We supply toys to a large retail chain that reopens our prices every year. It wants a hand-thrown flying ball: a toy mini drone in a round cage that hovers, glows and goes where it is thrown.

1. We need 300,000 a year. It is a cheap toy, so hand work must be short, and bought parts must be common types with more than one source.
2. The ball fits the chain's existing tray, 105 mm in each direction, and weighs no more than 35 g.
3. It flies for 6 minutes on a charge. The throw sets its path and no steering is wanted, but it must keep itself upright.
4. The safety file declares a 3.7 V supply and a drive rated at 6 W. Both stand.
5. Children catch it and hold it while it runs. Nothing driven may rub the palm, and a fingertip must come to no harm.
6. It starts by a gesture, without a remote, and also obeys the chain's 38 kHz infrared remote. It can be switched fully off, and the switch stands a 10 N press.
7. Coloured light shows from every side.
8. It charges at 5 V from any micro-USB B cable, with plug bodies up to the standard's 10.6 x 8.5 mm. The socket and what carries it stand a 35 N push and a 25 N pull.
9. A charge takes no more than 90 minutes at 10 to 35 °C. Charging stops by itself when the battery is too cold or too hot.
10. It still flies after a fall from 1.5 m onto a hard floor.
11. It passes EN 71-1 and EN 62115, jammed rotor included. The battery can be reached only with a tool.

The designer's answer:

**Lift inside a 105 mm tray**

Weight rules this toy, so I aim at 28 g, well under the 35 g allowed. With a cage and a running gap, the tray leaves a circle of about 46 mm radius for rotors. One disc there has 6,650 mm². Four equal rotors in the same circle have a radius of 0.414 x 46 = 19 mm, or 4,540 mm² together. They would also need four motors and electronics to keep level. A single rotor leaves its torque to spin the ball in the hand. I choose two rotors on one axis, turning against each other.

The ball becomes 95 mm across and 92 mm high, with an upper rotor 82 mm across. To hold up 31 g (0.30 N), an ideal disc of that size needs 0.30^1.5 / √(2 x 1.2 x 0.00528) = 1.5 W.

**One motor between two rotors**

A motor fixed to the cage could drive both rotors through bevel gears, and the battery would stand still. But it needs two meshes, and any difference in torque turns the cage in the palm. Instead the motor rides in the upper rotor, the fan, and drives the propeller below. The reaction turns the fan the other way, so the torques balance without control.

Cell, board and lights then turn with the fan, and no slip ring is needed. The price is balance. The cell stands almost opposite the motor, and a 0.16 g arc inside the fan's ring offsets the light strip. The ring, about 0.9 g at 40 mm radius, is the flywheel that should keep the ball upright.

**Why the motor is geared**

A common 8 x 20 mm coreless motor, 3.7 V, 6 W and 60,000 rpm, gives 3.7 V / 6,283 rad/s = 0.59 mN m per ampere. The propeller takes about 2.4 mN m. Driven directly, that is 4.1 A, and a 180 mAh cell rated 20C gives 3.6 A.

A 13-tooth pinion on a 40-tooth gear, module 0.3, needs only 1.65 A. The motor then gives about 0.88 mN m at 41,000 rpm, or 3.8 W, and 3.4 W passes gears that are 90% efficient. The rotors must turn 1.5 / 3.4 = 44% of that into ideal lift. I expect about 9,700 rpm at the propeller and 3,700 at the fan.

The board limits a jam to 3.6 A, about 2 mN m at the motor and 5.5 at the gear. That is 5.5 / 6 = 0.9 N on a tooth. The gear is acetal and the pinion PA6. Two flats on the gear's stem carry the torque into the propeller.

**A cage that stays still in the hand**

The cage hangs on the shaft's ends in two acetal bushes, bored 1.65 mm for a 1.5 mm shaft. Its polypropylene halves meet at a band round the middle, so each mould opens along the axis. A split through the poles would cut both bush seats in two. Three spokes at each pole carry the bush.

The fan's ring runs 5 mm inside the band. The tightest place there is the ring's strip clip, at 41.5 mm radius, which passes the screw posts with about 2.2 mm to spare.

In a side knock the core bends the shaft until the band reaches the ring, which I estimate at up to 20 N. Half of that on the lower bush, 40 mm below the fan, gives 400 N mm. Over a section modulus of 0.33 mm³ that is 1,210 MPa. Soft stainless wire would stay bent, so the shaft is 420, hardened to a spring temper.

**Keeping the plug's push off the propeller**

The socket stands on the board, upright, and is reached between the upper spokes. A 35 N push must cross the spinning core to the lower pole, and the propeller lies in its way. If the propeller's hub carried it, its end play would close.

So the propeller runs on a fixed steel tube, a standard 2 x 15 mm rivet, 0.5 mm longer than gear and propeller together. Washer, rivet, spacer and strip arm form one column from the fan down to the lower bush. The rivet's wall has 1.13 mm², so it sees 31 MPa. Landings take the same road.

Above the column, three pillars bear the board; socket and button each stand close to one. A pull goes from the board to ribs in the cap, then by the cap's collar to the upper bush.

**One strip lights the whole ball**

Lamps on the cage would need current across a turning joint. A flexible strip with 11 lamps bows from the board, round both rotors, to an arm at the bottom. At 3,700 rpm it passes any point 62 times a second, so it paints a globe. Eyes at its ends, on a fan key and on the arm's peg, take the pull off the solder.

Two leads run to the motor and three to the cell, the third for its thermistor. They are over 30 mm long, so they can be soldered outside the hub.

**Moulds that open straight**

At 300,000 a year every plastic piece is injection moulded, with walls mostly 0.7 to 0.9 mm. Cage, fan, cap, propeller and arm are polypropylene, for low weight and toughness. Bushes, gear and spacer are acetal, because they slide or bear load.

Each cage meridian is widest at a ridge where the mould parts, so the lattice needs no slides. The parting of fan and propeller climbs under each blade. The motor's hook is formed through a hole in the fan's floor. The cap's strip slot is open to its rim, which leaves one slide, for the infrared window.

The shaft is cut and pointed on a header. Motor, cell, socket, switch, receiver, washer and rivet are catalogue types, and one 1.4 x 5 mm screw serves all ten places.

**Building from the fan outward**

Shaft and motor are pressed into the fan, and the cell drops into its pocket with a foam pad on top. The board goes onto its keys and the strip into its clip. The cap comes straight down and takes three screws at uneven angles, so it fits one way only.

Washer, propeller set, spacer and arm follow from below, and the strip is staked to the arm. The cage halves close over the core with seven screws. The same ten screws open it for repair.

**Check against the brief**

1. Sources to be confirmed: the bought sizes are common, but a second maker must offer the motor's winding, the cell with its thermistor and the light strip. Price and hand work not costed; both, and the moulds' output for 300,000 a year, are to be worked out before release. Soldering the leads and staking the strip are hand jobs.
2. Size met: 95 x 95 x 92 mm in the tray's 105 mm. Mass met only as drawn: the pieces, without the board's chips, come to about 31 g of the 35 g allowed, over my own aim of 28 g. The chips, item 3's cell, the ribs of items 5 and 8 and item 6's switch share the 4 g left, and their weight is still to be added up.
3. Flight time missed on paper. 180 mAh / 1.75 A, lights included, is 6.2 minutes on the whole charge, but 5.6 if a tenth stays in the cell. I estimate 33 g of lift on a full charge, with the motor held to 6 W, and 32 g on a fifth, which is almost no margin over 31 g. This is the main weak spot. The cell must hold 1,750 mA x 0.1 h / 0.9 = 195 mAh, and cage and fan must shed enough that the ball, with this cell and item 5's ribs, weighs clearly less than it lifts with a tenth left in the cell. Whether they can is to be worked out first; lift and flight time are then to be measured. Staying upright is also to be tested.
4. Rating met: at 3.7 V the motor takes 1.65 A x 3.25 V = 5.4 W of its 6 W. On a fresh cell, at 4.2 V, even the same current would make 1.65 A x 3.75 V = 6.2 W, so the controller pulses the motor's supply and holds it to 6 W. That costs some lift at first: 31 g x (6 / 5.4)^(2/3) = 33 g remain of 38 g.
5. Palm to be tested: it rests on the cage, which nothing drives except bush friction and moving air, but the turning lamps pass only about 4 mm below the cage's outer face. Fingertips to be tested: the windows are up to 11 mm high and about 19 wide, so a child's finger can reach the ring and blades. The cage needs closer ribs, at the lower pole too, that keep finger and palm off blades, ring and strip; their gap is to be worked out, and they cost weight and lift. The upper pole must stay open for plug and switch, so a fingertip on the turning cap is to be tested as well.
6. Shake start, remote and the 10 N press to be tested. Fully off is missed in the strict sense: the button acts through the controller, so a small standby drain remains. A small slide switch in the supply of controller, shake sensor and receiver must replace it. It must slide toward the shaft, because a push across would only turn the core. Its place between leads and pillars, its support under the 10 N and the core's balance with it are to be worked out. Resistors on the board keep motor and lights off whenever the controller has no supply, and the controller locks the motor while a cable is in.
7. Light from every side: met while the fan turns, as the lamps face from 71° above level to 52° below it.
8. Plug fit met on paper: the socket stands 9.2 mm from the shaft, and the openings between the spokes reach out to 14.75 mm. The largest body passes with square corners: the outer ones lie at √(13.45² + 5.3²) = 14.46 mm, and the inner ones clear the spokes by 4.95 x 0.866 - 5.3 x 0.5 - 1.4 = 0.24 mm. At 8.7 and 14 mm it would pass only with corners rounded by 0.54 mm or more. The longer spokes bend under 12.45 / 11.7 = 1.06 times the moment and would give 1.06³ = 1.2 times as much, so their ribs are deeper. At the outer end an upper spoke is 1.54 mm deep instead of 1.49, for 1.07 times the strength, and a lower one 3.34 mm instead of 3.09, for 1.26 times the stiffness. The lower pole has the same wider openings, which item 5's ribs must close. Push and pull to be tested: I estimate that the lower pole gives 1.3 mm under 35 N, while the shaft stands 3.5 mm deep in the upper bush's bore, past its chamfer. The pull may leave the upper spokes slightly set, which the brief does not allow. The stress in the spokes of both poles must be calculated, and the upper ribs made deeper as far as the button beneath them permits.
9. Charging at 0.18 A should take about 70 minutes, or 76 with item 3's larger cell; to be tested. The charger is set to work only from 4 to 44 °C at the cell; that is to be tested with it.
10. Fall to be tested. A hard side crash can still bend the shaft: hardened 420 yields at roughly 1,400 MPa, not far above the 1,210 MPa estimated, and the knurl in the fan's grip is a notch. The load in a 1.5 m fall has to be calculated; if it is too high, the band needs stops closer to the ring.
11. Standards to be tested; the current limit is there for the jam, but alone it leaves 3.6² x 0.45 = 5.8 W of heat in the winding. The controller must therefore stop a stalled motor, and how soon is to be settled. Tool access met: screws close both cage and hub.

You will not yet find the larger cell and lighter parts of item 3, the ribs of item 5, the slide switch of item 6 and the deeper upper ribs that item 8 still asks for in the model that follows. All of them hold up its release, the closer ribs first, because a child could be hurt.

design.py (build123d, millimetres) builds the pieces and their assembly, and ends with product, the parts list, where each made piece names the folder of its shop programs. Its other words: bodies: what moves as one, the first standing still; joins: how the copies of a body hold; joints: a tree, each at 0 in the pose drawn; holds_by: the pair that keeps a setting, or hand, or load; flexible: thin and springy; stops: copies that meet at the end of a range; couples: gears, screws, belts and cables; cables: drawn only; order: each copy with the way it comes from, and how far; show: about six seconds of the product at work; set: formed after fitting; spins: how it spins; in_place: wound, tied or threaded where it sits; yearly: how many are made in a year; spec: the ratings, loads, sizes and flows of such a product; drives: what moves each axis; balances: it walks, flies, swims or balances. Part 1 of 2:

FILE: design.py
"""Flying ball: a ringed fan and a propeller turn against each other on one shaft, inside a lattice cage."""
import functools
import math

from build123d import *

# Heights count from the seam of the band. Angles in the core count from the light strip, anticlockwise from above.

CAGE_TURN, CORE_TURN = -74, -126

# Cage
HALF_HEIGHT = 46
BAND_R, BAND_INNER_R, BAND_H, BAND_WALL, BAND_LEAN, SEAM_EDGE = 47.5, 46, 5, 0.9, 0.08, 0.2
GLOBE_R, RIB_DEPTH, RIB_W, RIB_BLEND = 47.3, 1, 1.2, 0.7
MERIDIANS, MERIDIAN_W, RIDGE_L, RIB_LEAN = 14, 1.3, 7, 9
RING_LATITUDES = (18, 32.5, 47, 61.5)
POLE_LATITUDE, POLE_OPEN_R, POLE_DISC_R, POLE_STEP = 71, 14.75, 4.4, 0.25
SPOKES, SPOKE_W, SPOKE_BLEND = 3, 2.8, 2
UPPER_SKIRT_Z, LOWER_SKIRT_Z, SKIRT_W = 42.7, 41.5, 0.8
SPOKE_RIB_Z, SPOKE_RIB_W = 40, 1
UPPER_RIB_Z, UPPER_RIB_W = 43.3, 2.6  # wide and shallow, so that the button passes under it
POSTS, POST_CIRCLE_R = 7, 45.1
UPPER_POST_D, LOWER_POST_D, UPPER_POST_H, LOWER_POST_H, POST_DRAFT = 2.8, 3.7, 14.8, 18.4, 0.65
POST_WEB_W = 1.6
SPIGOT_D, SPIGOT_H, CAGE_SCREW_SEAT = 2.35, 0.8, 2.1
SOCKET_D, WING_SPAN, WING_W = 4.6, 8.4, 1
UPPER_SOCKET_Z, LOWER_SOCKET_Z = 43.2, 38.6

# Screws: PA 1.4 x 5 pan head, for plastics
SCREW_D, SCREW_L, SCREW_PITCH, HEAD_D, HEAD_H = 1.4, 5, 0.45, 2.2, 0.9
PILOT_D, PILOT_DEPTH, CLEAR_D, WELL_D = 1.1, 4.6, 1.55, 2.4

# Shaft and pole bushes
SHAFT_D, SHAFT_L, SHAFT_Z, SHAFT_EDGE = 1.5, 88, -43.6, 0.2
RUN_D, GRIP_D, FREE_D, LEAD_IN = 1.65, 1.44, 2, 0.3
END_PLAY, CAGE_PLAY = 0.25, 0.35  # at each end of the propeller, and at each pole
WASHER_D, WASHER_BORE, WASHER_T = 3.5, 1.7, 0.3  # DIN 433 M1.6, which takes the propeller's lift
# The propeller runs on a steel tube that is longer than its hub. Washer, tube, spacer and arm are pressed home against the fan as one
# column, which takes landings and the charging plug's push past the propeller, so that nothing can close its end play.
JOURNAL_D, JOURNAL_WALL, JOURNAL_L, JOURNAL_HEAD_D, JOURNAL_PLAY = 2, 0.2, 15, 3.2, 0.15  # tubular rivet DIN 7340 A
BUSH_D, BUSH_H, BUSH_BAR_L, BUSH_BAR_W, BUSH_BAR_T = 4.2, 2.6, 9.6, 2.4, 0.8
BUSH_SEAT_D, BUSH_SEAT_H, BUSH_PRESS = 3.1, 1.3, 0.08

# Fan
WALL, DRAFT, CORE_DRAFT = 0.8, 0.75, 1.25
HUB_R, HUB_TOP, HUB_KNEE, HUB_BOTTOM, HUB_FLOOR_R = 15.5, 22, 6.2, 3.5, 12.9
RING_R, RING_W, RING_H, RING_Z = 41, 1.3, 3, 4.8
FAN_BLADES, FIRST_BLADE, FAN_BLADE_T, BLADE_EDGE = 6, 45, 0.75, 0.15
# Blade sections: radial place, trailing edge (across, height), leading edge (across, height), camber
FAN_BLADE = [(13, -4.2, 8.4, 1.8, 20.5, 0.3), (17.6, -5.1, 9, 3.4, 20.9, 0.8), (22.2, -6, 9.4, 5, 20.8, 1.3),
             (26.6, -6.6, 9.5, 6.3, 20, 1.6), (30.6, -6.8, 9.2, 7, 18.5, 1.7), (34, -6.6, 8.6, 7, 16.3, 1.6),
             (36.7, -6.1, 7.7, 6.5, 13.6, 1.4), (38.5, -5.5, 6.7, 5.8, 10.7, 1.1), (39.6, -5, 5.7, 5.2, 7.7, 0.7),
             (40.2, -4.7, 4.8, 4.8, 4.9, 0.1)]
VENTS, FIRST_VENT, VENT_W, VENT_TOP = 6, 15, 2.8, 9.2
CAP_SCREWS, CAP_SCREW_R = (75, 168, 315), 13.1  # uneven, so that cap and board fit one way only
BOSS_D, CAP_SCREW_SEAT = 3.8, 19.9
TUBE_D, TUBE_TOP, GRIP_TOP, THRUST_D, THRUST_Z = 3.4, 27, 8.5, 3.5, 3.1
RIB_T, FLOOR_RIB_H = 0.7, 7
PILLARS, PILLAR_R, PILLAR_FLANGE, KEY_L, KEY_H = (0, 118, 270), 12.55, 3, 1, 3.2
TONGUE_W, TONGUE_TOP, TONGUE_PLAY = 4.1, 35.3, 0.1
GATE_PAD_R, GATE_PAD_ANGLE, GATE_PAD_D = 9, 97, 2.4
TRIM_ANGLE, TRIM_ARC, TRIM_W = 195, 40, 2.4  # balance weight inside the ring
CLIP_W, CLIP_LIP = 6.4, 0.3

# Motor (820 coreless) and gears
MOTOR_D, MOTOR_L, MOTOR_SHAFT_D, MOTOR_SHAFT_L, MOTOR_END_L = 8, 20, 1, 4.8, 1.4
MOTOR_ANGLE, MOTOR_SEAT_H, MOTOR_PRESS, PINION_PRESS = 195, 9, 0.09, 0.04
HOOK_ANGLE, HOOK_W, HOOK_BARB, HOOK_PLAY = 90, 2.2, 0.65, 0.2
MODULE, PINION_TEETH, GEAR_TEETH, SHIFT, BACKLASH = 0.3, 13, 40, 0.25, 0.06
GEAR_ADDENDUM, DEDENDUM = 1.1, 1.45  # in modules: long teeth stay in mesh over the bore's play
PINION_Z, PINION_W, GEAR_W, GEAR_WEB, GEAR_BOSS_D, GEAR_BOSS_H = -0.2, 3.3, 2, 0.9, 5.5, 0.15
STEM_D, STEM_FLATS, STEM_L, STEM_PRESS = 4.6, 3.8, 7, 0.06

# Propeller
PROP_R, PROP_BLADES, PROP_BLADE_T, PROP_TIP_ROUND = 35, 3, 0.75, 3.5
PROP_HUB_D, PROP_HUB_BOTTOM, PROP_Z = 7, -7.9, -4.6
# Blade sections: radial place, chord, pitch angle, sweep
PROP_BLADE = [(2, 5.4, 44, 0), (6.2, 7.6, 41, 0), (10.4, 9.9, 36, 0.1), (14.6, 11.7, 31, 0.2), (18.8, 12.7, 27, 0.3),
              (23, 12.8, 24, 0.3), (27.2, 12.3, 22, 0.2), (31.4, 11.2, 20, 0), (35.6, 9.4, 18, -0.4)]

# Sleeve and strip arm
SLEEVE_D, SPACER_L, SLEEVE_EDGE = 4.4, 11.6, 0.2
ARM_Z, ARM_T, ARM_W, ARM_L, ARM_PAD_L, ARM_PAD_W = -34.3, 1.5, 3, 14, 4.6, 5.4
PEG_R, PEG_D, PEG_HOLE_D, PEG_HEAD_D, PEG_HEAD_H = 11, 1.2, 1.4, 2.4, 0.5  # heat stake for the strip
ARM_GRIP_TOP = -29.3

# Cap
CAP_TOP, CAP_ROOF, CAP_STEP_Z, CAP_STEP, CAP_EDGE = 40, 0.9, 34, 0.25, 1.1
CAP_DISH_R, CAP_DISH = 13.2, 0.15
FIRST_NOTCH, NOTCH_W, NOTCH_H, CAP_POST_D = 19, 3.3, 5.7, 2.8
LUGS, LUG_W, LUG_TOP = 5, 1, 38.2
SLOT_TOP, CLAMP_R, CLAMP_PITCH = 36.3, 11.9, 2.3
EYE_ANGLE, EYE_W, EYE_H, EYE_Z = 232, 4.2, 4.6, 30.6

# Board and what stands on it
BOARD_D, BOARD_T, BOARD_Z, BOARD_NOTCH_D, KEY_NOTCH_D = 26, 0.8, 34.8, 3.7, 1.4
USB_ANGLE, USB_R, USB_H = 285, 9.2, 5
USB_MOUTH, USB_SHELL_T, USB_TONGUE = (6.9, 1.85), 0.3, (5, 0.6)  # micro-USB B receptacle
BUTTON_ANGLE, BUTTON_R, BUTTON_W, BUTTON_BODY_H, BUTTON_H, PLUNGER_D, BUTTON_TRAVEL = 105, 8.7, 4.5, 2.8, 6, 2.4, 0.25
BUTTON_RIM_D = 5
LAMP_ANGLE, LAMP_R, LAMP_HOLE_D = 50, 9.5, 1.2
RECEIVER_R, RECEIVER_W, RECEIVER_H, RECEIVER_T, RECEIVER_LENS_D = 9.6, 5, 6.95, 2.8, 4
LEG_PITCH, LEG_L, LEG_HOLE_D = 2.54, 1.6, 0.9

# Cell (751522 pouch), and the self-adhesive foam pad by which the board holds it down
CELL_T, CELL_W, CELL_L = 7.5, 15, 22
# Its angle and height, with the ring's weight, balance motor, strip and arm in two planes.
CELL_ANGLE, CELL_Z = 20, 6.8
POCKET_R, POCKET_T, POCKET_W, POCKET_H, PLINTH_W, RAMP_H = 10.6, 8.4, 16, 14.5, 11, 2.5  # room for the cell to swell by 12%
PAD_W, PAD_L, PAD_T, PAD_CORNER = 7, 9, 8, 0.5  # squeezed by a quarter
PAD_SINK = 1.25  # the pad is drawn free, this far into the cell and the rest into the board

# Light strip
STRIP_W, STRIP_T, STRIP_R, STRIP_TAIL = 4, 0.25, 40.3, 3.2
UPPER_BOW_R, LOWER_BOW_R, LOWER_BOW_ANGLE, STRIP_RUN, FOOT_R = 28, 30, 52, 15, 7
LAMPS, FIRST_LAMP, LAMP_PITCH, LAMP_W, LAMP_H = 11, 12.5, 8, 2, 0.65

# Leads: where each leaves its part, across the part's top, its pad on the board, and its colour. The cell's thermistor lies between its poles.
LEAD_D, LEAD_HOLE_D, LEAD_BEND_R = 0.8, 0.7, 2.6
LOOP_Z, MOTOR_LOOP_ANGLE, CELL_LOOP_ANGLE = 23.5, 125, 270  # where the slack hangs
MOTOR_LEADS = [((-1.5, -1.5), (1.1, 4.3), "red"), ((1.5, -1.5), (-1.4, 4.4), "blue")]
CELL_LEADS = [((2, -6.5), (3.4, -4.2), "red"), ((0, -6.5), (1.2, -4.2), "white"), ((-2, -6.5), (-1, -4.2), "blue")]

# Sizes that follow
LEAN = math.tan(math.radians(DRAFT))
WINDOW_ROWS = list(zip((0, *RING_LATITUDES), (*RING_LATITUDES, POLE_LATITUDE)))
FLOOR_Z = HUB_BOTTOM + WALL
BOARD_TOP = BOARD_Z + BOARD_T
MOTOR_R = MODULE * (PINION_TEETH + GEAR_TEETH) / 2
RATIO = GEAR_TEETH / PINION_TEETH
GEAR_RIM_R = MODULE * (GEAR_TEETH / 2 - DEDENDUM - SHIFT) - WALL
JOURNAL_Z = THRUST_Z - WASHER_T - JOURNAL_L
GEAR_Z = JOURNAL_Z + JOURNAL_L - END_PLAY - GEAR_BOSS_H - GEAR_W
PROP_HUB_TOP, PROP_NOSE_Z = GEAR_Z + GEAR_W - GEAR_WEB, JOURNAL_Z + END_PLAY
SPACER_Z = JOURNAL_Z - JOURNAL_WALL - SPACER_L
CELL_R = POCKET_R - CELL_T / 2
BOARD_NOTCHES = sorted([(a, BOARD_NOTCH_D) for a in CAP_SCREWS] + [(a, KEY_NOTCH_D) for a in PILLARS])
ARM_NOSE_Z = BUSH_H + CAGE_PLAY - LOWER_SOCKET_Z
HOOK_Z = FLOOR_Z + MOTOR_L + HOOK_PLAY
# The shaft is diamond-knurled where arm and fan grip it; the crests, 1.56 across, pass the journal's bore. It is drawn plain
KNURLS = ((ARM_NOSE_Z + 1, ARM_GRIP_TOP), (THRUST_Z + 0.5, GRIP_TOP))
ON_BASE = (Align.CENTER, Align.CENTER, Align.MIN)


def polar(radius, angle):
    return radius * math.cos(math.radians(angle)), radius * math.sin(math.radians(angle))


def at(radius, angle, z=0):
    """A place round the shaft, with its x axis pointing outward."""
    return Location((*polar(radius, angle), z), (0, 0, angle))


def pin(d, z_tip, z_root, draft=DRAFT):
    """A round post or cored hole, d across at its tip, that widens toward its root."""
    root = d + 2 * abs(z_root - z_tip) * math.tan(math.radians(draft))
    with BuildPart() as part:
        with BuildSketch(Plane.XZ):
            Polygon((0, z_tip), (d / 2, z_tip), (root / 2, z_root), (0, z_root), align=None)
        revolve(axis=Axis.Z)
    return part.part


def rib(length, width, z_tip, z_root, draft=DRAFT):
    """A rib or cored slot along x, length by width at its tip, that widens toward its root."""
    grow = 2 * abs(z_root - z_tip) * math.tan(math.radians(draft))
    with BuildPart() as part:
        with BuildSketch(Plane.XY.offset(z_tip)):
            Rectangle(length, width)
        with BuildSketch(Plane.XY.offset(z_root)):
            Rectangle(length + grow, width + grow)
        loft(ruled=True)
    return part.part


def turned(*outline):
    """A body of revolution about z from its (radius, height) corners."""
    with BuildPart() as part:
        with BuildSketch(Plane.XZ):
            with BuildLine():
                Polyline(*outline, close=True)
            make_face()
        revolve(axis=Axis.Z)
    return part.part


def lead_in(d, z, way, size=LEAD_IN):
    """The chamfer at the mouth z of a bore that runs up (way 1) or down (way -1)."""
    return turned((0, z), (d / 2 + size, z), (d / 2 - size, z + 2 * way * size), (0, z + 2 * way * size))


# ---------------------------------------------------------------- cage

def ring_edge(latitude, side, radius):
    """A point on the upper (side 1) or lower (side -1) flank of a ring."""
    along, across = polar(radius, latitude), polar(side * RIB_W / 2, latitude + 90)
    return along[0] + across[0], along[1] + across[1]


def ridge(low, high):
    """The line where the mould parts on a meridian's flank: across the window, from the inner face up to the outer."""
    edge = math.degrees(RIB_W / 2 / GLOBE_R)
    sill, lintel = low + edge if low else math.degrees(math.asin(BAND_H / GLOBE_R)), high - edge
    half = min(math.degrees(RIDGE_L / 2 / GLOBE_R), (lintel - sill) / 2 - math.degrees((RIB_BLEND + 0.2) / GLOBE_R))
    return Vector(polar(GLOBE_R - RIB_DEPTH, (sill + lintel) / 2 - half)), Vector(polar(GLOBE_R, (sill + lintel) / 2 + half))


def meridian(low, high):
    """The room of one meridian between two rings. It is widest at its ridge, and leans from there into each half of the mould."""
    foot, head = (Vector(p.X, 0, p.Y) for p in ridge(low, high))
    reach, w = 3.2, MERIDIAN_W / 2
    narrow = w - reach * math.tan(math.radians(RIB_LEAN))
    with BuildPart() as part:
        with BuildSketch(Plane((foot + head) / 2, x_dir=(0, 1, 0), z_dir=head - foot)):
            Polygon((w, 0), (narrow, reach), (-narrow, reach), (-w, 0), (-narrow, -reach), (narrow, -reach), align=None)
        extrude(amount=RIDGE_L + 1, both=True)
    return part.part


def window(low, high):
    """One opening of the lattice, between two meridians and the rings at these latitudes."""
    near, far, pitch = GLOBE_R - RIB_DEPTH - 1, GLOBE_R + 1, 360 / MERIDIANS
    sill = [ring_edge(low, 1, near), ring_edge(low, 1, far)] if low else [(near, BAND_H - 0.1), (far, BAND_H - 0.1)]
    with BuildPart() as part:
        with BuildSketch(Plane.XZ):
            Polygon(*sill, ring_edge(high, -1, far), ring_edge(high, -1, near), align=None)
        revolve(axis=Axis.Z, revolution_arc=pitch)
        with Locations(at(0, 0), at(0, pitch)):
            add(meridian(low, high), mode=Mode.SUBTRACT)
        fillet(part.edges().sort_by(SortBy.LENGTH)[:8], RIB_BLEND)
    return part.part


def cage_core(grow):
    """The room of the mould's core, grown a little: it follows the ridges, and crosses each ring from corner to corner."""
    inner, outer = GLOBE_R - RIB_DEPTH + grow, GLOBE_R - 0.07 + grow
    spokes_z = HALF_HEIGHT - 0.8
    with BuildPart() as part:
        with BuildSketch(Plane.XZ):
            with BuildLine():
                last = Polyline((0, 0), (0, spokes_z), (POLE_DISC_R - 0.2, spokes_z), polar(inner + 0.4, POLE_LATITUDE + 0.6)) @ 1
                for low, high in WINDOW_ROWS[::-1]:
                    foot, head = ridge(low, high)
                    lintel, head = ring_edge(high, -0.9, outer), foot + (head - foot) * 0.93
                    sill = ring_edge(low, 0.9, inner) if low else polar(inner, 5.9)
                    lintel, head, foot, sill = (Vector(p).normalized() * r for p, r in zip((lintel, head, foot, sill), (outer, outer, inner, inner)))
                    Line(last, lintel)
                    RadiusArc(lintel, head, outer)
                    Line(head, foot)
                    last = RadiusArc(foot, sill, inner) @ 1
                Polyline(last, (BAND_R - BAND_WALL / 2, SEAM_EDGE + 0.05), (BAND_R - BAND_WALL / 2, 0), (0, 0))
            make_face()
        revolve(axis=Axis.Z)
    return part.part


@functools.cache
def lattice():
    """What both halves share, dome up: meridians, rings, and the pole ring with its spokes."""
    inner, shoulder, pole_top = GLOBE_R - RIB_DEPTH, POLE_LATITUDE + 0.3, HALF_HEIGHT - POLE_STEP
    foot = math.degrees(math.asin((BAND_H - 0.35) / GLOBE_R))
    with BuildPart() as part:
        with BuildSketch(Plane.XZ):
            with BuildLine():
                RadiusArc(polar(GLOBE_R, foot), polar(GLOBE_R, shoulder), -GLOBE_R)
                Polyline(polar(GLOBE_R, shoulder), (POLE_DISC_R - 0.2, pole_top), (POLE_DISC_R - 0.4, HALF_HEIGHT), (0, HALF_HEIGHT),
                         (0, pole_top - RIB_DEPTH), (POLE_DISC_R - 0.2, pole_top - RIB_DEPTH), polar(inner, shoulder))
                RadiusArc(polar(inner, shoulder), polar(inner, foot), inner)
                Line(polar(inner, foot), polar(GLOBE_R, foot))
            make_face()
        revolve(axis=Axis.Z)
        # Three openings at the pole, for a finger and for a micro-USB plug with the largest body of the standard, 10.6 x 8.5 with square corners
        with BuildSketch(Plane.XY.offset(HALF_HEIGHT)) as pole:
            Circle(POLE_OPEN_R)
            Circle(POLE_DISC_R, mode=Mode.SUBTRACT)
            with PolarLocations(POLE_OPEN_R / 2 + 1, SPOKES):
                Rectangle(POLE_OPEN_R, SPOKE_W, mode=Mode.SUBTRACT)
            fillet(pole.vertices().filter_by(lambda v: math.hypot(v.X, v.Y) > POLE_DISC_R + 1), SPOKE_BLEND)
        extrude(amount=-4, mode=Mode.SUBTRACT)
        openings = [window(low, high) for low, high in WINDOW_ROWS]
        with PolarLocations(0, MERIDIANS):
            add(openings, mode=Mode.SUBTRACT)
    return part.part


def screw_post(d, height):
    """A post, cut off by the globe. In the mould's core it tapers toward the seam, and in the cavity toward the pole."""
    top_d = d + 2 * height * math.tan(math.radians(POST_DRAFT))
    shell = [(math.sqrt((GLOBE_R - RIB_DEPTH + 0.12) ** 2 - z ** 2), z) for z in (height, height + 3)]
    with BuildPart() as stalk:
        # Its inner side runs on up until it meets the lattice, so that no ledge holds the core
        with Locations((POST_CIRCLE_R, 0)):
            add(pin(d, 0, height + 2, POST_DRAFT))
        add(turned(*shell, (2 * GLOBE_R, height + 3), (2 * GLOBE_R, height)).rotate(Axis.Z, 180), mode=Mode.SUBTRACT)
    with BuildPart() as part:
        with Locations((POST_CIRCLE_R, 0)):
            add(pin(top_d + 0.06, height + 0.05, BAND_H - 0.5, POST_DRAFT))
        add(cage_core(-0.03).rotate(Axis.Z, 180), mode=Mode.SUBTRACT)
        add(stalk.part)
        add(Solid.make_sphere(GLOBE_R + 0.08).rotate(Axis.Z, 180), mode=Mode.INTERSECT)
    return part.part


def well_mouth():
    """Where a screw well opens through the globe: cut back, so that no feather edge is left."""
    with BuildPart() as part:
        with BuildSketch(Plane.YZ.offset(POST_CIRCLE_R)) as front:
            Polygon((-0.6, BAND_H + 0.9), (0.6, BAND_H + 0.9), (WELL_D / 2, UPPER_POST_H), (-WELL_D / 2, UPPER_POST_H), align=None)
            fillet(front.vertices().group_by(Axis.Y)[0], 0.5)
        extrude(amount=3)
    return part.part


def cage_fittings(post_d, post_h, socket_z, skirt_z):
    """Half of the band with its screw posts, the skirt that stiffens the pole ring, and the winged socket for the pole bush."""
    root, ring_z = HALF_HEIGHT - POLE_STEP - RIB_DEPTH + 0.3, polar(GLOBE_R - RIB_DEPTH / 2, POLE_LATITUDE)[1]
    skirt_r, lean = POLE_OPEN_R + 0.03, LEAN * (ring_z - skirt_z)
    with BuildPart() as part:
        with PolarLocations(0, POSTS):
            add(screw_post(post_d, post_h))
        add(turned((BAND_R - BAND_WALL, 0), (BAND_R - SEAM_EDGE, 0), (BAND_R, SEAM_EDGE), (BAND_R - BAND_LEAN, BAND_H - SEAM_EDGE),
                   (BAND_R - BAND_LEAN - SEAM_EDGE, BAND_H), (BAND_INNER_R, BAND_H)))
        add(pin(SOCKET_D, socket_z, root))
        add(rib(WING_W, WING_SPAN, socket_z, root))
        add(turned((skirt_r + lean, skirt_z), (skirt_r + SKIRT_W - lean, skirt_z), (skirt_r + SKIRT_W, ring_z), (skirt_r, ring_z)), rotation=(0, 0, 60))
        add(pin(BUSH_SEAT_D, socket_z + BUSH_SEAT_H + 0.1, socket_z, draft=0), mode=Mode.SUBTRACT)
        add(lead_in(BUSH_SEAT_D, socket_z, 1, 0.15), mode=Mode.SUBTRACT)
    return part.part


def spoke_rib(width, inner_z, outer_z):
    """A rib inside a spoke, from the socket to the skirt: the lower ones bear the push of the charging plug, and the upper ones its pull."""
    start, end, root = SOCKET_D / 2 - 0.5, POLE_OPEN_R + SKIRT_W / 2, HALF_HEIGHT - POLE_STEP - RIB_DEPTH + 0.1
    with BuildPart() as part:
        for x, tip, top in ((start, inner_z, root), (end, outer_z, root - 0.3)):
            with BuildSketch(Plane.YZ.offset(x)):
                near, wide = (width / 2 + (z - inner_z) * LEAN for z in (tip, top))
                Polygon((-near, tip), (near, tip), (wide, top), (-wide, top), align=None)
        loft(ruled=True)
    return part.part


def make_upper_cage():
    with BuildPart() as part:
        add(cage_fittings(UPPER_POST_D, UPPER_POST_H, UPPER_SOCKET_Z, UPPER_SKIRT_Z))
        with PolarLocations(0, SPOKES):
            add(spoke_rib(UPPER_RIB_W, UPPER_RIB_Z, UPPER_RIB_Z))
        with PolarLocations(POST_CIRCLE_R + UPPER_POST_D / 2, POSTS):
            add(rib(1, POST_WEB_W, 0, BAND_H - 0.8))
        with PolarLocations(POST_CIRCLE_R, POSTS):
            add(pin(SPIGOT_D - 0.2, -SPIGOT_H, 0, draft=7))
            add(pin(PILOT_D - 0.05, PILOT_DEPTH - SPIGOT_H, -SPIGOT_H), mode=Mode.SUBTRACT)
            add(lead_in(PILOT_D, -SPIGOT_H, 1, 0.15), mode=Mode.SUBTRACT)
        add(lattice())
        add(pin(FREE_D, HALF_HEIGHT - 1.1, UPPER_SOCKET_Z), mode=Mode.SUBTRACT)
    return part.part


def make_lower_cage():
    """Built dome up, like the upper half."""
    with BuildPart() as part:
        add(cage_fittings(LOWER_POST_D, LOWER_POST_H, LOWER_SOCKET_Z, LOWER_SKIRT_Z))
        with PolarLocations(0, SPOKES):
            add(spoke_rib(SPOKE_RIB_W, SPOKE_RIB_Z, LOWER_SKIRT_Z + 0.05))
        add(pin(FREE_D, -SHAFT_Z + 0.8, LOWER_SOCKET_Z + 1), mode=Mode.SUBTRACT)
        with PolarLocations(POST_CIRCLE_R, POSTS):
            add(pin(SPIGOT_D - 0.1, SPIGOT_H + 0.05, 0, draft=7), mode=Mode.SUBTRACT)
            add(pin(CLEAR_D, CAGE_SCREW_SEAT, 0), mode=Mode.SUBTRACT)
        add(lattice())
        with PolarLocations(0, POSTS):
            add([Pos(POST_CIRCLE_R, 0) * pin(WELL_D, CAGE_SCREW_SEAT, LOWER_POST_H + 2, POST_DRAFT), well_mouth()], mode=Mode.SUBTRACT)
    return part.part


def make_pole_bush():
    """The cross bar lies on the socket at z = 0, and the spigot stands up into it."""
    seat = (BUSH_SEAT_D + BUSH_PRESS) / 2
    with BuildPart() as part:
        with BuildSketch():
            SlotOverall(BUSH_BAR_L, BUSH_BAR_W, rotation=90)
            Circle(SOCKET_D / 2)
        extrude(amount=-BUSH_BAR_T)
        add(turned((0, BUSH_SEAT_H), (seat - 0.15, BUSH_SEAT_H), (seat, BUSH_SEAT_H - LEAD_IN), (seat, -BUSH_BAR_T),
                   (BUSH_D / 2, -BUSH_BAR_T), (BUSH_D / 2 - 0.05, -BUSH_H + LEAD_IN), (BUSH_D / 2 - 0.35, -BUSH_H), (0, -BUSH_H)))
        Cylinder(RUN_D / 2, 4 * BUSH_H, mode=Mode.SUBTRACT)
        add(lead_in(RUN_D, -BUSH_H, 1), mode=Mode.SUBTRACT)
    return part.part


# ---------------------------------------------------------------- blades

def camber_line(section, share):
    """The point (across, height) at this share of the chord, from the trailing edge."""
    _, y0, z0, y1, z1, camber = section
    chord = math.hypot(y1 - y0, z1 - z0)
    way = math.copysign(1, y1 - y0)
    rise = 4 * camber * share * (1 - share) * way / chord
    return y0 + (y1 - y0) * share - (z1 - z0) * rise, z0 + (z1 - z0) * share + (y1 - y0) * rise


def blade(sections, thickness):
    """A cambered blade along x. It thins toward both edges, which are rounded about the parting line."""
    shares = [k / 6 for k in range(7)]
    with BuildPart() as part:
        for k, section in enumerate(sections):
            before, after = sections[max(k - 1, 0)], sections[min(k + 1, len(sections) - 1)]
            back, belly, nose = [], [], math.copysign(BLADE_EDGE, section[3] - section[1])
            for share in shares:
                y, z = camber_line(section, share)
                (ya, za), (yb, zb) = camber_line(section, share - 0.01), camber_line(section, share + 0.01)
                (yc, zc), (yd, zd) = camber_line(before, share), camber_line(after, share)
                across = (zb - za) / (yb - ya)
                along = (zd - zc - across * (yd - yc)) / (after[0] - before[0])
                half = thickness / 2 * (0.75 + share * (1 - share)) * math.hypot(1, across, along)
                back.append((y, z + half))
                belly.append((y, z - half))
            with BuildSketch(Plane.YZ.offset(section[0])):
                with BuildLine():
                    Spline(*back)
                    ThreePointArc(back[-1], (section[3] + nose, section[4]), belly[-1])
                    Spline(*belly[::-1])
                    ThreePointArc(belly[0], (section[1] - nose, section[2]), back[0])
                make_face()
        loft()
    return part.part


def propeller_sections():
    """The propeller's sections by their edges; it turns clockwise, so its leading edge lies at -y."""
    rows = []
    for x, chord, pitch, sweep in PROP_BLADE:
        across, rise = polar(chord / 2, pitch)
        rows.append((x, across - sweep, PROP_Z - rise, -across - sweep, PROP_Z + rise, chord * 0.05))
    return rows


# ---------------------------------------------------------------- fan

def hub_outside():
    return turned((0, HUB_BOTTOM), (HUB_FLOOR_R, HUB_BOTTOM), (HUB_R + LEAN * (HUB_TOP - HUB_KNEE), HUB_KNEE), (HUB_R, HUB_TOP), (0, HUB_TOP))


def hub_inside():
    rim = HUB_R - WALL + 0.05
    knee = rim - math.tan(math.radians(CORE_DRAFT)) * (HUB_TOP - HUB_KNEE)
    return turned((0, FLOOR_Z), (HUB_FLOOR_R - WALL / 2, FLOOR_Z), (knee, HUB_KNEE + WALL / 2), (rim, HUB_TOP), (0, HUB_TOP))


def root_pad():
    """The hub's wall under a blade. The lower half of the mould forms it, so it leans the other way."""
    x = FAN_BLADE[0][0]
    share = (HUB_R - 0.4 - x) / (FAN_BLADE[1][0] - x)
    section = [a + (b - a) * share for a, b in zip(*FAN_BLADE[:2])]
    line = [camber_line(section, k / 6) for k in (0.2, 1, 2, 3, 4, 5, 6)]
    lip = (line[-1][0] + 0.55, line[-1][1])
    toe = (lip[0] + (lip[1] - HUB_KNEE) * math.tan(math.radians(3)), HUB_KNEE + 0.2)
    knee = HUB_R + LEAN * (HUB_TOP - HUB_KNEE) + 0.05
    with BuildPart() as part:
        with BuildSketch(Plane.YZ.offset(x)):
            Polygon((line[0][0], HUB_KNEE + 0.2), toe, lip, *line[::-1], align=None)
        extrude(amount=4)
        add(pin(2 * knee, HUB_KNEE, HUB_TOP), mode=Mode.INTERSECT)
    return part.part


def vent():
    """A notch in the hub's lower corner, open downward."""
    return Pos(HUB_R - 0.8, 0) * rib(3.4, VENT_W, VENT_TOP, HUB_BOTTOM - 1, draft=3)


def screw_well():
    return pin(WELL_D, CAP_SCREW_SEAT, HUB_BOTTOM - 1, draft=1)


def motor_hook():
    """A finger beside the motor, with a square barb over its end and a ramp above."""
    face, tip = MOTOR_D / 2 + 0.15, MOTOR_D / 2 - HOOK_BARB
    with BuildPart() as part:
        with Locations((face + WALL / 2, 0)):
            add(rib(WALL, HOOK_W, HOOK_Z + 2, FLOOR_Z + 1, draft=1))
            with Locations((0.3, 0)):
                add(rib(WALL, HOOK_W + 2, FLOOR_Z + MOTOR_SEAT_H - 0.5, FLOOR_Z - 0.05, draft=1))
        with BuildSketch(Plane.XZ):
            Polygon((tip, HOOK_Z), (face + 0.2, HOOK_Z), (face + 0.2, HOOK_Z + 1.9), (face, HOOK_Z + 1.9), (tip, HOOK_Z + 0.4), align=None)
        extrude(amount=HOOK_W / 2 - 0.1, both=True)
    return part.part


def hook_window(grow=0):
    """The opening under the barb, through which the mould forms it."""
    return Pos(MOTOR_D / 2 - 0.6, 0) * rib(1.5 + 2 * grow, HOOK_W + 0.3 + 2 * grow, HOOK_Z + grow, HUB_BOTTOM - 1, draft=1)


def cell_room():
    """The pocket, with flat walls; it stays open all the way up, so that the cell drops in."""
    return Pos(POCKET_R - POCKET_T / 2, 0) * rib(POCKET_T, POCKET_W, CELL_Z, BOARD_Z + KEY_H, draft=0.6)


def cell_ramp():
    """It leads the cell's folded lower edge, which does not swell, out against the outer wall."""
    heel, toe = POCKET_R - POCKET_T - 0.3, POCKET_R - CELL_T - 0.1
    with BuildPart() as part:
        with BuildSketch(Plane.XZ):
            Polygon((heel, CELL_Z - 0.1), (toe, CELL_Z - 0.1), (toe, CELL_Z + 0.7), (heel, CELL_Z + RAMP_H), align=None)
        extrude(amount=PLINTH_W / 2 - 0.5, both=True)
    return part.part


def plinth_room(grow=0):
    """The hollow under the raised floor of the pocket."""
    return Pos(POCKET_R - POCKET_T / 2, 0) * rib(POCKET_T - 0.2 + 2 * grow, PLINTH_W - 2 * (RIB_T - grow), CELL_Z - WALL + grow, HUB_BOTTOM - 1, draft=1)


def pocket_wall(length, top):
    """A flat wall along y, with a lead-in for the cell on its -x side."""
    with BuildPart() as part:
        add(rib(RIB_T + 0.1, length, top, HUB_BOTTOM))
        chamfer(part.faces().sort_by(Axis.Z)[-1].edges().sort_by(Axis.X)[0], LEAD_IN + 0.1)
    return part.part


def cell_holder():
    """Along x. Its inner wall runs through the centre tube and right across the hub, and is the floor's main rib.
    The spin presses the cell against the tall outer wall."""
    inner, outer, side = POCKET_R - POCKET_T - RIB_T / 2 - 0.1, POCKET_R + RIB_T / 2 + 0.2, (POCKET_W + RIB_T) / 2 + 0.1
    top, low = CELL_Z + POCKET_H, CELL_Z + POCKET_H / 2
    with BuildPart() as part:
        with Locations(at(inner, 0)):
            add(rib(RIB_T, 2 * HUB_R, FLOOR_Z + FLOOR_RIB_H, HUB_BOTTOM))
            add(pocket_wall(POCKET_W + 2 * RIB_T, low), rotation=(0, 0, 180))
        with Locations(at(outer, 0)):
            add(pocket_wall(PLINTH_W + 1, top))
        with Locations((outer + 2, PLINTH_W / 2)):
            add(rib(4, RIB_T, top - 0.5, HUB_BOTTOM))
        with Locations(((inner + outer) / 2, 0)):
            add(rib(outer - inner, PLINTH_W, CELL_Z, HUB_BOTTOM))
        # Side walls, each with a web to the screw tube beside it
        for way in (1, -1):
            with Locations(Location((inner + 2.5, way * side, 0), (0, 0, way * 90))):
                add(pocket_wall(5, low - 0.5))
            with Locations((inner + 4.1, way * (side + 1))):
                add(rib(1.2, 2, low - 1, HUB_BOTTOM))
    return part.part


def pillar():
    """A T section under the board's edge. Its stem runs on as a key through the board's notch, and at the strip through its eye."""
    with BuildPart() as part:
        with Locations((PILLAR_R, 0)):
            add(rib(RIB_T, PILLAR_FLANGE, BOARD_Z, HUB_BOTTOM, draft=0.6))
        with Locations((CAP_SCREW_R, 0)):
            add(rib(KEY_L, RIB_T, BOARD_Z + KEY_H, HUB_BOTTOM, draft=0.6))
        chamfer(part.faces().sort_by(Axis.Z)[-1].edges(), 0.2)
        with Locations((HUB_R - 1.2, 0)):
            add(rib(2, RIB_T, HUB_TOP - 0.5, HUB_BOTTOM))
    return part.part


def tongue():
    """The hub's wall runs on upward, and closes the cap's slot under the strip."""
    foot, r = HUB_KNEE + 0.3, HUB_R - CAP_STEP
    grow = (TONGUE_TOP - foot) * math.tan(math.radians(0.6))
    with BuildPart() as part:
        add(turned((r - RIB_T - grow, foot), (r + grow, foot), (r, TONGUE_TOP), (r - RIB_T, TONGUE_TOP)), rotation=(0, 0, 180))
        with Locations((HUB_R, 0)):
            add(rib(4, TONGUE_W, TONGUE_TOP, foot), mode=Mode.INTERSECT)
    return part.part


def make_fan():
    with BuildPart() as fittings:
        # Screw tubes, the pillars that bear the board against the charging plug, the tongue's tie and the cell's holder, all inside the hub's wall
        with Locations(*[at(CAP_SCREW_R, a) for a in CAP_SCREWS]):
            add(pin(BOSS_D, HUB_TOP, HUB_BOTTOM, CORE_DRAFT))
            with Locations((1.5, 0)):
                add(rib(2, BOSS_D - 0.3, HUB_TOP - 0.2, HUB_BOTTOM))
        with Locations(*[at(0, a) for a in PILLARS]):
            add(pillar())
        with Locations((HUB_R - 1.4, 0)):
            add(rib(1.4, RIB_T + 0.2, BOARD_Z - 0.1, HUB_BOTTOM, draft=0.6))
        with Locations(at(0, CELL_ANGLE)):
            add(cell_holder())
            add(cell_room(), mode=Mode.SUBTRACT)
            add(cell_ramp())
        # Rib from the centre tube to the motor's seat: it keeps the gears' centres
        with Locations(at(TUBE_D / 2 + 0.7, MOTOR_ANGLE)):
            add(rib(2, 2 * RIB_T, FLOOR_Z + MOTOR_SEAT_H - 0.5, HUB_BOTTOM))
        add(turned((0, HUB_BOTTOM + 0.3), (HUB_FLOOR_R - 0.2, HUB_BOTTOM + 0.3), (HUB_R - 0.3, HUB_KNEE + 0.2),
                   (HUB_R - 0.3, CAP_TOP), (0, CAP_TOP)).rotate(Axis.Z, 45), mode=Mode.INTERSECT)
    with BuildPart() as part:
        add(hub_outside())
        with PolarLocations(0, FAN_BLADES, FIRST_BLADE):
            add(blade(FAN_BLADE, FAN_BLADE_T))
            add(root_pad())
        add(hub_inside(), mode=Mode.SUBTRACT)
        with BuildSketch(Plane.XZ):
            with Locations((RING_R - RING_W / 2, RING_Z)):
                RectangleRounded(RING_W, RING_H, 0.3)
        revolve(axis=Axis.Z)
        with BuildSketch(Plane.XZ.rotated((0, 0, TRIM_ANGLE - TRIM_ARC / 2))):
            with Locations((RING_R - RING_W - TRIM_W / 2 + 0.25, RING_Z)):
                RectangleRounded(TRIM_W + 0.5, RING_H - 0.2, 0.3)
        revolve(axis=Axis.Z, revolution_arc=TRIM_ARC)
        # Clip on the ring: the strip snaps in behind two lips
        with BuildSketch(Plane.XY.offset(RING_Z - RING_H / 2)):
            with Locations((STRIP_R, 0)):
                RectangleRounded(2.2, CLIP_W, 0.6)
        extrude(amount=RING_H)
        with BuildSketch():
            with Locations((STRIP_R + STRIP_T / 2 + 0.03, 0)):
                Rectangle(STRIP_T + 0.15, STRIP_W + 0.2)
            Polygon((STRIP_R, -STRIP_W / 2 + CLIP_LIP + 0.2), (RING_R + 1, -STRIP_W / 2), (RING_R + 1, STRIP_W / 2),
                    (STRIP_R, STRIP_W / 2 - CLIP_LIP - 0.2), align=None)
        extrude(amount=2 * RING_Z, mode=Mode.SUBTRACT)
        add(fittings.part)
        add(tongue())
        # Centre tube: it grips the shaft low down, and its thrust boss takes the propeller's lift and the landings
        add(pin(TUBE_D, TUBE_TOP, HUB_BOTTOM, draft=1))
        add(pin(THRUST_D, THRUST_Z, HUB_BOTTOM, draft=10))
        add(pin(GRIP_D, GRIP_TOP, THRUST_Z, draft=0), mode=Mode.SUBTRACT)
        add(pin(RUN_D, GRIP_TOP, TUBE_TOP), mode=Mode.SUBTRACT)
        add(lead_in(GRIP_D, THRUST_Z, 1, SLEEVE_EDGE), mode=Mode.SUBTRACT)
        # Motor seat: four crush ribs centre the can, a hook holds it down, and a hole in the floor lets the pinion through
        with Locations(at(MOTOR_R, MOTOR_ANGLE)):
            add(pin(MOTOR_D + 2 * WALL + 0.3, FLOOR_Z + MOTOR_SEAT_H, HUB_BOTTOM + 0.3, CORE_DRAFT))
            add(motor_hook(), rotation=(0, 0, HOOK_ANGLE))
            add(pin(MOTOR_D + 0.2, FLOOR_Z, FLOOR_Z + MOTOR_SEAT_H, CORE_DRAFT), mode=Mode.SUBTRACT)
            add(hook_window(), rotation=(0, 0, HOOK_ANGLE), mode=Mode.SUBTRACT)
            with Locations((0, 0, FLOOR_Z)), PolarLocations((MOTOR_D - MOTOR_PRESS) / 2 + 0.25, 4, 45):
                Box(0.5, 0.5, MOTOR_SEAT_H, align=ON_BASE)
            add(lead_in(MOTOR_D, FLOOR_Z + MOTOR_SEAT_H, -1), mode=Mode.SUBTRACT)
            add(pin(MODULE * (PINION_TEETH + 5), HUB_BOTTOM, FLOOR_Z, draft=3), mode=Mode.SUBTRACT)
        with PolarLocations(0, VENTS, FIRST_VENT):
            add(vent(), mode=Mode.SUBTRACT)
        with Locations(*[at(CAP_SCREW_R, a) for a in CAP_SCREWS]):
            add(screw_well(), mode=Mode.SUBTRACT)
            add(pin(CLEAR_D, HUB_TOP, CAP_SCREW_SEAT, draft=0), mode=Mode.SUBTRACT)
            add(pin(SPIGOT_D - 0.1, HUB_TOP - SPIGOT_H - 0.05, HUB_TOP, draft=7), mode=Mode.SUBTRACT)
        with Locations(at(0, CELL_ANGLE)):
            add(plinth_room(), mode=Mode.SUBTRACT)
        with Locations(at(GATE_PAD_R, GATE_PAD_ANGLE)):
            add(pin(GATE_PAD_D, THRUST_Z, HUB_BOTTOM, draft=10))
    return part.part


# ---------------------------------------------------------------- cap

def usb_outline(grow):
    """The micro-USB B mouth, grown all round; its long side lies along y."""
    w, h = USB_MOUTH[0] / 2 + grow, USB_MOUTH[1] / 2 + grow
    cut = 0.75 + 0.4 * grow
    with BuildSketch() as sketch:
        Polygon((-h, -w), (h - cut, -w), (h, cut - w), (h, w - cut), (h - cut, w), (-h, w), align=None)
        fillet(sketch.vertices(), 0.3 + max(grow, 0) / 2)
    return sketch.sketch


def cap_notch():
    """A round-headed vent in the cap's rim."""
    foot, crown = NOTCH_W / 2 + 0.1, HUB_TOP + NOTCH_H - NOTCH_W / 2
    with BuildPart() as part:
        with BuildSketch(Plane.YZ.offset(HUB_R - WALL - 0.35)):
            with BuildLine():
                Polyline((-NOTCH_W / 2, crown), (-foot, HUB_TOP - 1), (foot, HUB_TOP - 1), (NOTCH_W / 2, crown))
                ThreePointArc((NOTCH_W / 2, crown), (0, HUB_TOP + NOTCH_H), (-NOTCH_W / 2, crown))
            make_face()
        extrude(amount=1.6)
    return part.part


def strip_slot():
    """Open to the rim, so that the cap comes straight down over the strip; the fan's tongue closes it."""
    return Pos(HUB_R - 0.5, 0) * rib(2.2, TONGUE_W + 2 * TONGUE_PLAY, SLOT_TOP, HUB_TOP - 1)


def eye():
    """The window in front of the infrared receiver."""
    with BuildPart() as part:
        with BuildSketch(Plane.YZ.offset(HUB_R - WALL - 0.6)):
            with Locations((0, EYE_Z)):
                RectangleRounded(EYE_W, EYE_H, 0.5)
        extrude(amount=2)
    return part.part


def make_cap():
    ceiling, dish_z = CAP_TOP - CAP_ROOF, CAP_TOP - CAP_DISH
    outer = lambda z: HUB_R - LEAN * (z - HUB_TOP)
    with BuildPart() as fittings:
        # Screw posts, each with a spigot that centres it in the fan's boss
        with Locations(*[at(CAP_SCREW_R, a) for a in CAP_SCREWS]):
            add(pin(CAP_POST_D, HUB_TOP, ceiling + 0.3))
            add(pin(SPIGOT_D - 0.2, HUB_TOP - SPIGOT_H, HUB_TOP, draft=7))
            with Locations((1.4, 0)):
                add(rib(2, WALL, HUB_TOP, ceiling + 0.3))
        # A pair of ribs astride each key holds the board on its pillar; the first pair clamps the strip as well
        for a in PILLARS:
            with Locations(at(CLAMP_R + 2, a)), GridLocations(0, CLAMP_PITCH, 1, 2):
                add(rib(4, RIB_T, BOARD_TOP if a else BOARD_TOP + STRIP_T, ceiling + 0.3))
        add(pin(2 * (HUB_R - WALL), CAP_TOP, HUB_TOP), mode=Mode.INTERSECT)
    with BuildPart() as lugs:
        with PolarLocations(HUB_R - 0.2, LUGS):
            add(rib(1, LUG_W, LUG_TOP, CAP_STEP_Z - 0.2, draft=1))
        add(pin(2 * outer(CAP_TOP) - 0.04, CAP_TOP, HUB_TOP).rotate(Axis.Z, 180), mode=Mode.INTERSECT)
    with BuildPart() as part:
        with BuildSketch(Plane.XZ) as section:
            top_r = outer(CAP_TOP) - CAP_STEP
            Polygon((HUB_R - WALL, HUB_TOP), (HUB_R, HUB_TOP), (outer(CAP_STEP_Z), CAP_STEP_Z), (outer(CAP_STEP_Z) - CAP_STEP, CAP_STEP_Z),
                    (top_r, CAP_TOP), (CAP_DISH_R + CAP_DISH, CAP_TOP), (CAP_DISH_R, dish_z), (0, dish_z), (0, ceiling), (top_r - WALL + 0.05, ceiling), align=None)
            fillet(section.vertices().group_by(Axis.Y)[-1].sort_by(Axis.X)[-1], CAP_EDGE)
            fillet(section.vertices().filter_by(lambda v: abs(v.Y - ceiling) < 1e-6).sort_by(Axis.X)[-1], CAP_EDGE - WALL + 0.1)
        revolve(axis=Axis.Z)
        add(lugs.part)
        add(strip_slot(), mode=Mode.SUBTRACT)
        add(fittings.part)
        # Collar round the shaft: it lifts the cage by the upper bush
        add(pin(THRUST_D, UPPER_SOCKET_Z - BUSH_H - CAGE_PLAY, dish_z, draft=20))
        add(pin(THRUST_D, ceiling - 1, ceiling, draft=3))
        add(pin(RUN_D - 0.1, CAP_TOP + 1, ceiling - 1, draft=0), mode=Mode.SUBTRACT)
        add(lead_in(RUN_D, ceiling - 1, 1), mode=Mode.SUBTRACT)
        # Raised rim and opening for the micro-USB B socket
        with BuildSketch(Plane(at(USB_R, USB_ANGLE, dish_z))):
            add(usb_outline(USB_SHELL_T + 1.05))
        extrude(amount=BOARD_TOP + USB_H - dish_z)
        with BuildSketch(Plane(at(USB_R, USB_ANGLE, ceiling))):
            add(usb_outline(USB_SHELL_T + 0.3))
        extrude(amount=2, mode=Mode.SUBTRACT)
        with Locations(at(BUTTON_R, BUTTON_ANGLE)):
            add(pin(BUTTON_RIM_D, CAP_TOP + 0.2, dish_z, draft=20))
            add(pin(PLUNGER_D + 0.6, CAP_TOP + 0.2, ceiling, draft=15), mode=Mode.SUBTRACT)
        with Locations(at(LAMP_R, LAMP_ANGLE)):
            add(pin(LAMP_HOLE_D, ceiling, CAP_TOP, draft=3), mode=Mode.SUBTRACT)
        with Locations(*[at(CAP_SCREW_R, a) for a in CAP_SCREWS]):
            add(pin(PILOT_D - 0.05, HUB_TOP - SPIGOT_H + PILOT_DEPTH, HUB_TOP - SPIGOT_H), mode=Mode.SUBTRACT)
            add(lead_in(PILOT_D, HUB_TOP - SPIGOT_H, 1, 0.15), mode=Mode.SUBTRACT)
        with PolarLocations(0, VENTS, FIRST_NOTCH):
            add(cap_notch(), mode=Mode.SUBTRACT)
        with Locations(at(0, EYE_ANGLE)):
            add(eye(), mode=Mode.SUBTRACT)
    return part.part


# ---------------------------------------------------------------- drive

def gear_outline(teeth, shift, addendum=1):
    """Involute spur teeth of 20 degrees, with a tooth on +x."""
    pitch_r, pressure = MODULE * teeth / 2, math.radians(20)
    base, tip, root = pitch_r * math.cos(pressure), pitch_r + MODULE * (addendum + shift), pitch_r - MODULE * (DEDENDUM - shift)
    thick = MODULE * (math.pi / 2 + 2 * shift * math.tan(pressure)) - BACKLASH / 2
    involute = lambda a: math.tan(a) - a
    half = lambda r: math.degrees(thick / 2 / pitch_r + involute(pressure) - involute(math.acos(min(base / r, 1))))
    radii = [root + (tip - root) * k / 4 for k in range(5)]
    with BuildSketch() as sketch:
        with BuildLine():
            for k in range(teeth):
                middle, following = 360 * k / teeth, 360 * (k + 1) / teeth
                Spline(*[polar(r, middle - half(r)) for r in radii])
                RadiusArc(polar(tip, middle - half(tip)), polar(tip, middle + half(tip)), -tip)
                Spline(*[polar(r, middle + half(r)) for r in radii[::-1]])
                RadiusArc(polar(root, middle + half(root)), polar(root, following - half(root)), -root)
        make_face()
    return sketch.sketch


def stem(length, grow=0):
    """The gear's stem, or its socket in the propeller: round with two flats, tapering down from z = 0."""
    with BuildPart() as part:
        add(pin(STEM_D + grow - 2 * length * LEAN, -length, 0))
        add(rib(2 * STEM_D, STEM_FLATS + grow - 2 * length * LEAN, -length, 0), mode=Mode.INTERSECT)
    return part.part


def make_pinion():
    bore = MOTOR_SHAFT_D - PINION_PRESS
    with BuildPart() as part:
        extrude(gear_outline(PINION_TEETH, SHIFT), PINION_W)
        add(pin(bore, 0, PINION_W, draft=0), mode=Mode.SUBTRACT)
        add(lead_in(bore, PINION_W, -1), mode=Mode.SUBTRACT)
    return part.part

def make_gear():
    """The teeth stand on z = 0. It is cored out from below, where the stem hangs with two flats for the propeller."""
    web_z, top, bore = GEAR_W - GEAR_WEB, GEAR_W + GEAR_BOSS_H, JOURNAL_D + JOURNAL_PLAY
    end = web_z - STEM_L
    with BuildPart() as part:
        extrude(gear_outline(GEAR_TEETH, -SHIFT, GEAR_ADDENDUM), GEAR_W)
        add(pin(2 * GEAR_RIM_R - 0.4, web_z, 0, draft=10), mode=Mode.SUBTRACT)
        add(pin(GEAR_BOSS_D, top, GEAR_W, draft=30))
        with Locations((0, 0, web_z)):
            add(stem(STEM_L, STEM_PRESS))
        add(turned((STEM_FLATS / 2 - 0.2, end), (STEM_D, end), (STEM_D, end + STEM_D - STEM_FLATS / 2 + 0.2)), mode=Mode.SUBTRACT)
        add(pin(bore, end, top, draft=0), mode=Mode.SUBTRACT)
        add(lead_in(bore, top, -1, 0.15), mode=Mode.SUBTRACT)
        add(lead_in(bore, end, 1, 0.15), mode=Mode.SUBTRACT)
    return part.part


def make_propeller():
    hub, nose = PROP_HUB_D / 2, SLEEVE_D / 2
    with BuildPart() as wing:
        add(blade(propeller_sections(), PROP_BLADE_T))
        with BuildSketch(Plane.XY.offset(PROP_HUB_BOTTOM - 1)) as plan:
            Polygon((0, -8), (PROP_R - 9, -8), (PROP_R - 1.5, -4.6), (PROP_R, 0), (PROP_R - 0.3, 8), (0, 8), align=None)
            fillet(plan.vertices().group_by(Axis.X)[-1], 4 * PROP_TIP_ROUND)
            fillet(plan.vertices().filter_by(lambda v: abs(v.Y + 4.6) < 1e-6), PROP_TIP_ROUND)
        extrude(amount=10, mode=Mode.INTERSECT)
    with BuildPart() as part:
        add(turned((0, PROP_HUB_TOP), (hub - 0.12, PROP_HUB_TOP), (hub, PROP_HUB_BOTTOM + 0.5), (hub - 0.4, PROP_HUB_BOTTOM),
                   (nose, PROP_HUB_BOTTOM), (nose - 0.08, PROP_NOSE_Z + 0.5), (THRUST_D / 2, PROP_NOSE_Z), (0, PROP_NOSE_Z)))
        with PolarLocations(0, PROP_BLADES):
            add(wing.part)
        with Locations((0, 0, PROP_HUB_TOP)):
            add(stem(STEM_L + 0.3), mode=Mode.SUBTRACT)
        add(lead_in(STEM_D, PROP_HUB_TOP, -1, 0.2), mode=Mode.SUBTRACT)
        add(pin(JOURNAL_D + 2 * JOURNAL_PLAY, PROP_NOSE_Z, PROP_HUB_TOP - STEM_L), mode=Mode.SUBTRACT)
    return part.part


def make_shaft():
    with BuildPart() as part:
        Cylinder(SHAFT_D / 2, SHAFT_L, align=ON_BASE)
        chamfer(part.edges().filter_by(GeomType.CIRCLE), SHAFT_EDGE)
    return part.part


def make_journal():
    """The head lies under z = 0, and the shank stands on it."""
    r, head = JOURNAL_D / 2, JOURNAL_HEAD_D / 2
    with BuildPart() as part:
        add(turned((r - JOURNAL_WALL, -JOURNAL_WALL), (head, -JOURNAL_WALL), (head, 0), (r, 0), (r, JOURNAL_L), (r - JOURNAL_WALL, JOURNAL_L)))
        fillet(part.edges().group_by(Axis.Z)[0].sort_by(SortBy.RADIUS)[0], JOURNAL_WALL)
    return part.part


def make_spacer():
    r, edge = SLEEVE_D / 2, SLEEVE_EDGE
    with BuildPart() as part:
        add(turned((0, 0), (r + 0.03 - edge, 0), (r + 0.03, edge), (r - 0.1, SPACER_L - edge), (r - 0.1 - edge, SPACER_L), (0, SPACER_L)))
        add(pin(RUN_D, SPACER_L, 0), mode=Mode.SUBTRACT)
        add(lead_in(RUN_D, SPACER_L, -1, edge), mode=Mode.SUBTRACT)
    return part.part


@functools.cache
def strip_path():
    """The strip's inner face in (radius, height): off the board, round the fan and the propeller, onto the arm."""
    start = STRIP_R - UPPER_BOW_R
    with BuildLine() as path:
        tail = Line((start - STRIP_TAIL, BOARD_TOP), (start, BOARD_TOP))
        bow = JernArc(tail @ 1, tail % 1, UPPER_BOW_R, -90)
        waist = Line(bow @ 1, (STRIP_R, RING_Z - RING_H / 2))
        bow = JernArc(waist @ 1, waist % 1, LOWER_BOW_R, -LOWER_BOW_ANGLE)
        run = Line(bow @ 1, bow @ 1 + (bow % 1) * STRIP_RUN)
        foot = JernArc(run @ 1, run % 1, FOOT_R, LOWER_BOW_ANGLE - 90)
        Line(foot @ 1, foot @ 1 + (foot % 1) * STRIP_TAIL)
    return path.wire()


def arm_pad_z():
    return strip_path().bounding_box().min.Y - STRIP_T


def make_strip_arm(staked=True):
    """Its peg is moulded straight, and melted down to a head over the strip."""
    r, nose_z, pad_z = SLEEVE_D / 2, ARM_NOSE_Z, arm_pad_z()
    head_z = pad_z + STRIP_T
    with BuildPart() as part:
        add(turned((0, nose_z), (THRUST_D / 2 - 0.1, nose_z), (THRUST_D / 2, ARM_Z), (r + 0.03, ARM_Z), (r - 0.08, SPACER_Z - SLEEVE_EDGE),
                   (r - 0.08 - SLEEVE_EDGE, SPACER_Z), (0, SPACER_Z)))
        with BuildSketch(Plane.XY.offset(ARM_Z)):
            with Locations((ARM_L / 2, 0)):
                Rectangle(ARM_L - 2, ARM_W)
        extrude(amount=ARM_T)
        for z, less in ((ARM_Z, 0), (pad_z, 0.2)):
            with BuildSketch(Plane.XY.offset(z)):
                with Locations((ARM_L - ARM_PAD_L / 2, 0)):
                    RectangleRounded(ARM_PAD_L - less, ARM_PAD_W - less, 1.2)
        loft(ruled=True)
        with Locations((ARM_L - ARM_PAD_L / 2, 0)):
            add(rib(ARM_PAD_L - 2.4, ARM_PAD_W - 2.4, pad_z - 1.2, ARM_Z, draft=2), mode=Mode.SUBTRACT)
        with Locations((PEG_R, 0)):
            add(pin(PEG_D, head_z, pad_z, draft=0))
            if staked:
                add(pin(PEG_HEAD_D, head_z + PEG_HEAD_H, head_z, draft=0))
            else:
                add(pin(PEG_D, head_z + PEG_HEAD_H * (PEG_HEAD_D / PEG_D) ** 2, head_z, draft=0))
        add(pin(GRIP_D, nose_z, ARM_GRIP_TOP, draft=0), mode=Mode.SUBTRACT)
        add(pin(FREE_D - 0.3, ARM_GRIP_TOP, SPACER_Z), mode=Mode.SUBTRACT)
        add(lead_in(FREE_D - 0.2, SPACER_Z, -1, SLEEVE_EDGE), mode=Mode.SUBTRACT)
    return part.part


# ---------------------------------------------------------------- electrics

def make_board():
    with BuildPart() as part:
        with BuildSketch():
            Circle(BOARD_D / 2)
            Circle(FREE_D / 2, mode=Mode.SUBTRACT)
            for angle, d in BOARD_NOTCHES:
                with Locations(polar(CAP_SCREW_R, angle)):
                    Circle(d / 2, mode=Mode.SUBTRACT)
            with Locations(at(RECEIVER_R, EYE_ANGLE)), GridLocations(0, LEG_PITCH, 1, 3):
                Circle(LEG_HOLE_D / 2, mode=Mode.SUBTRACT)
            with Locations(*[pad for _, pad, _ in MOTOR_LEADS + CELL_LEADS]):
                Circle(LEAD_HOLE_D / 2, mode=Mode.SUBTRACT)
        extrude(amount=BOARD_T)
    return part.part


def make_foam_pad():
    with BuildPart() as part:
        with BuildSketch():
            RectangleRounded(PAD_W, PAD_L, PAD_CORNER)
        extrude(amount=PAD_T)
    return part.part


def make_light_strip():
    path = strip_path()
    with BuildPart() as part:
        with BuildSketch(Plane.XZ):
            with BuildLine():
                add(path)
                offset(amount=STRIP_T, side=Side.LEFT)
            make_face()
        extrude(amount=STRIP_W / 2, both=True)
        for k in range(LAMPS):
            share = (FIRST_LAMP + k * LAMP_PITCH) / path.length
            spot, way = path @ share, path % share
            with Locations(Plane((spot.X, 0, spot.Y), x_dir=(way.X, 0, way.Y), z_dir=(-way.Y, 0, way.X)).offset(STRIP_T / 2)):
                Box(LAMP_W, LAMP_W, LAMP_H + STRIP_T / 2, align=ON_BASE)
        # An eye at each end takes the pull off the solder: on the fan's key, and on the arm's peg
        with Locations((CAP_SCREW_R, 0, BOARD_TOP), (PEG_R, 0, arm_pad_z())):
            Cylinder(PEG_HOLE_D / 2, 2, mode=Mode.SUBTRACT)
    return part.part


def make_motor_can():
    """The front face stands on z = 0."""
    r = MOTOR_D / 2
    with BuildPart() as part:
        add(turned((0, 0), (r - 0.3, 0), (r, 0.3), (r, MOTOR_L - MOTOR_END_L), (r - 0.1, MOTOR_L - MOTOR_END_L), (r - 0.1, MOTOR_L - 0.1), (r - 0.2, MOTOR_L), (0, MOTOR_L)))
        add(pin(MOTOR_SHAFT_D + 0.04, 0, MOTOR_L - 3, draft=0), mode=Mode.SUBTRACT)
    return part.part
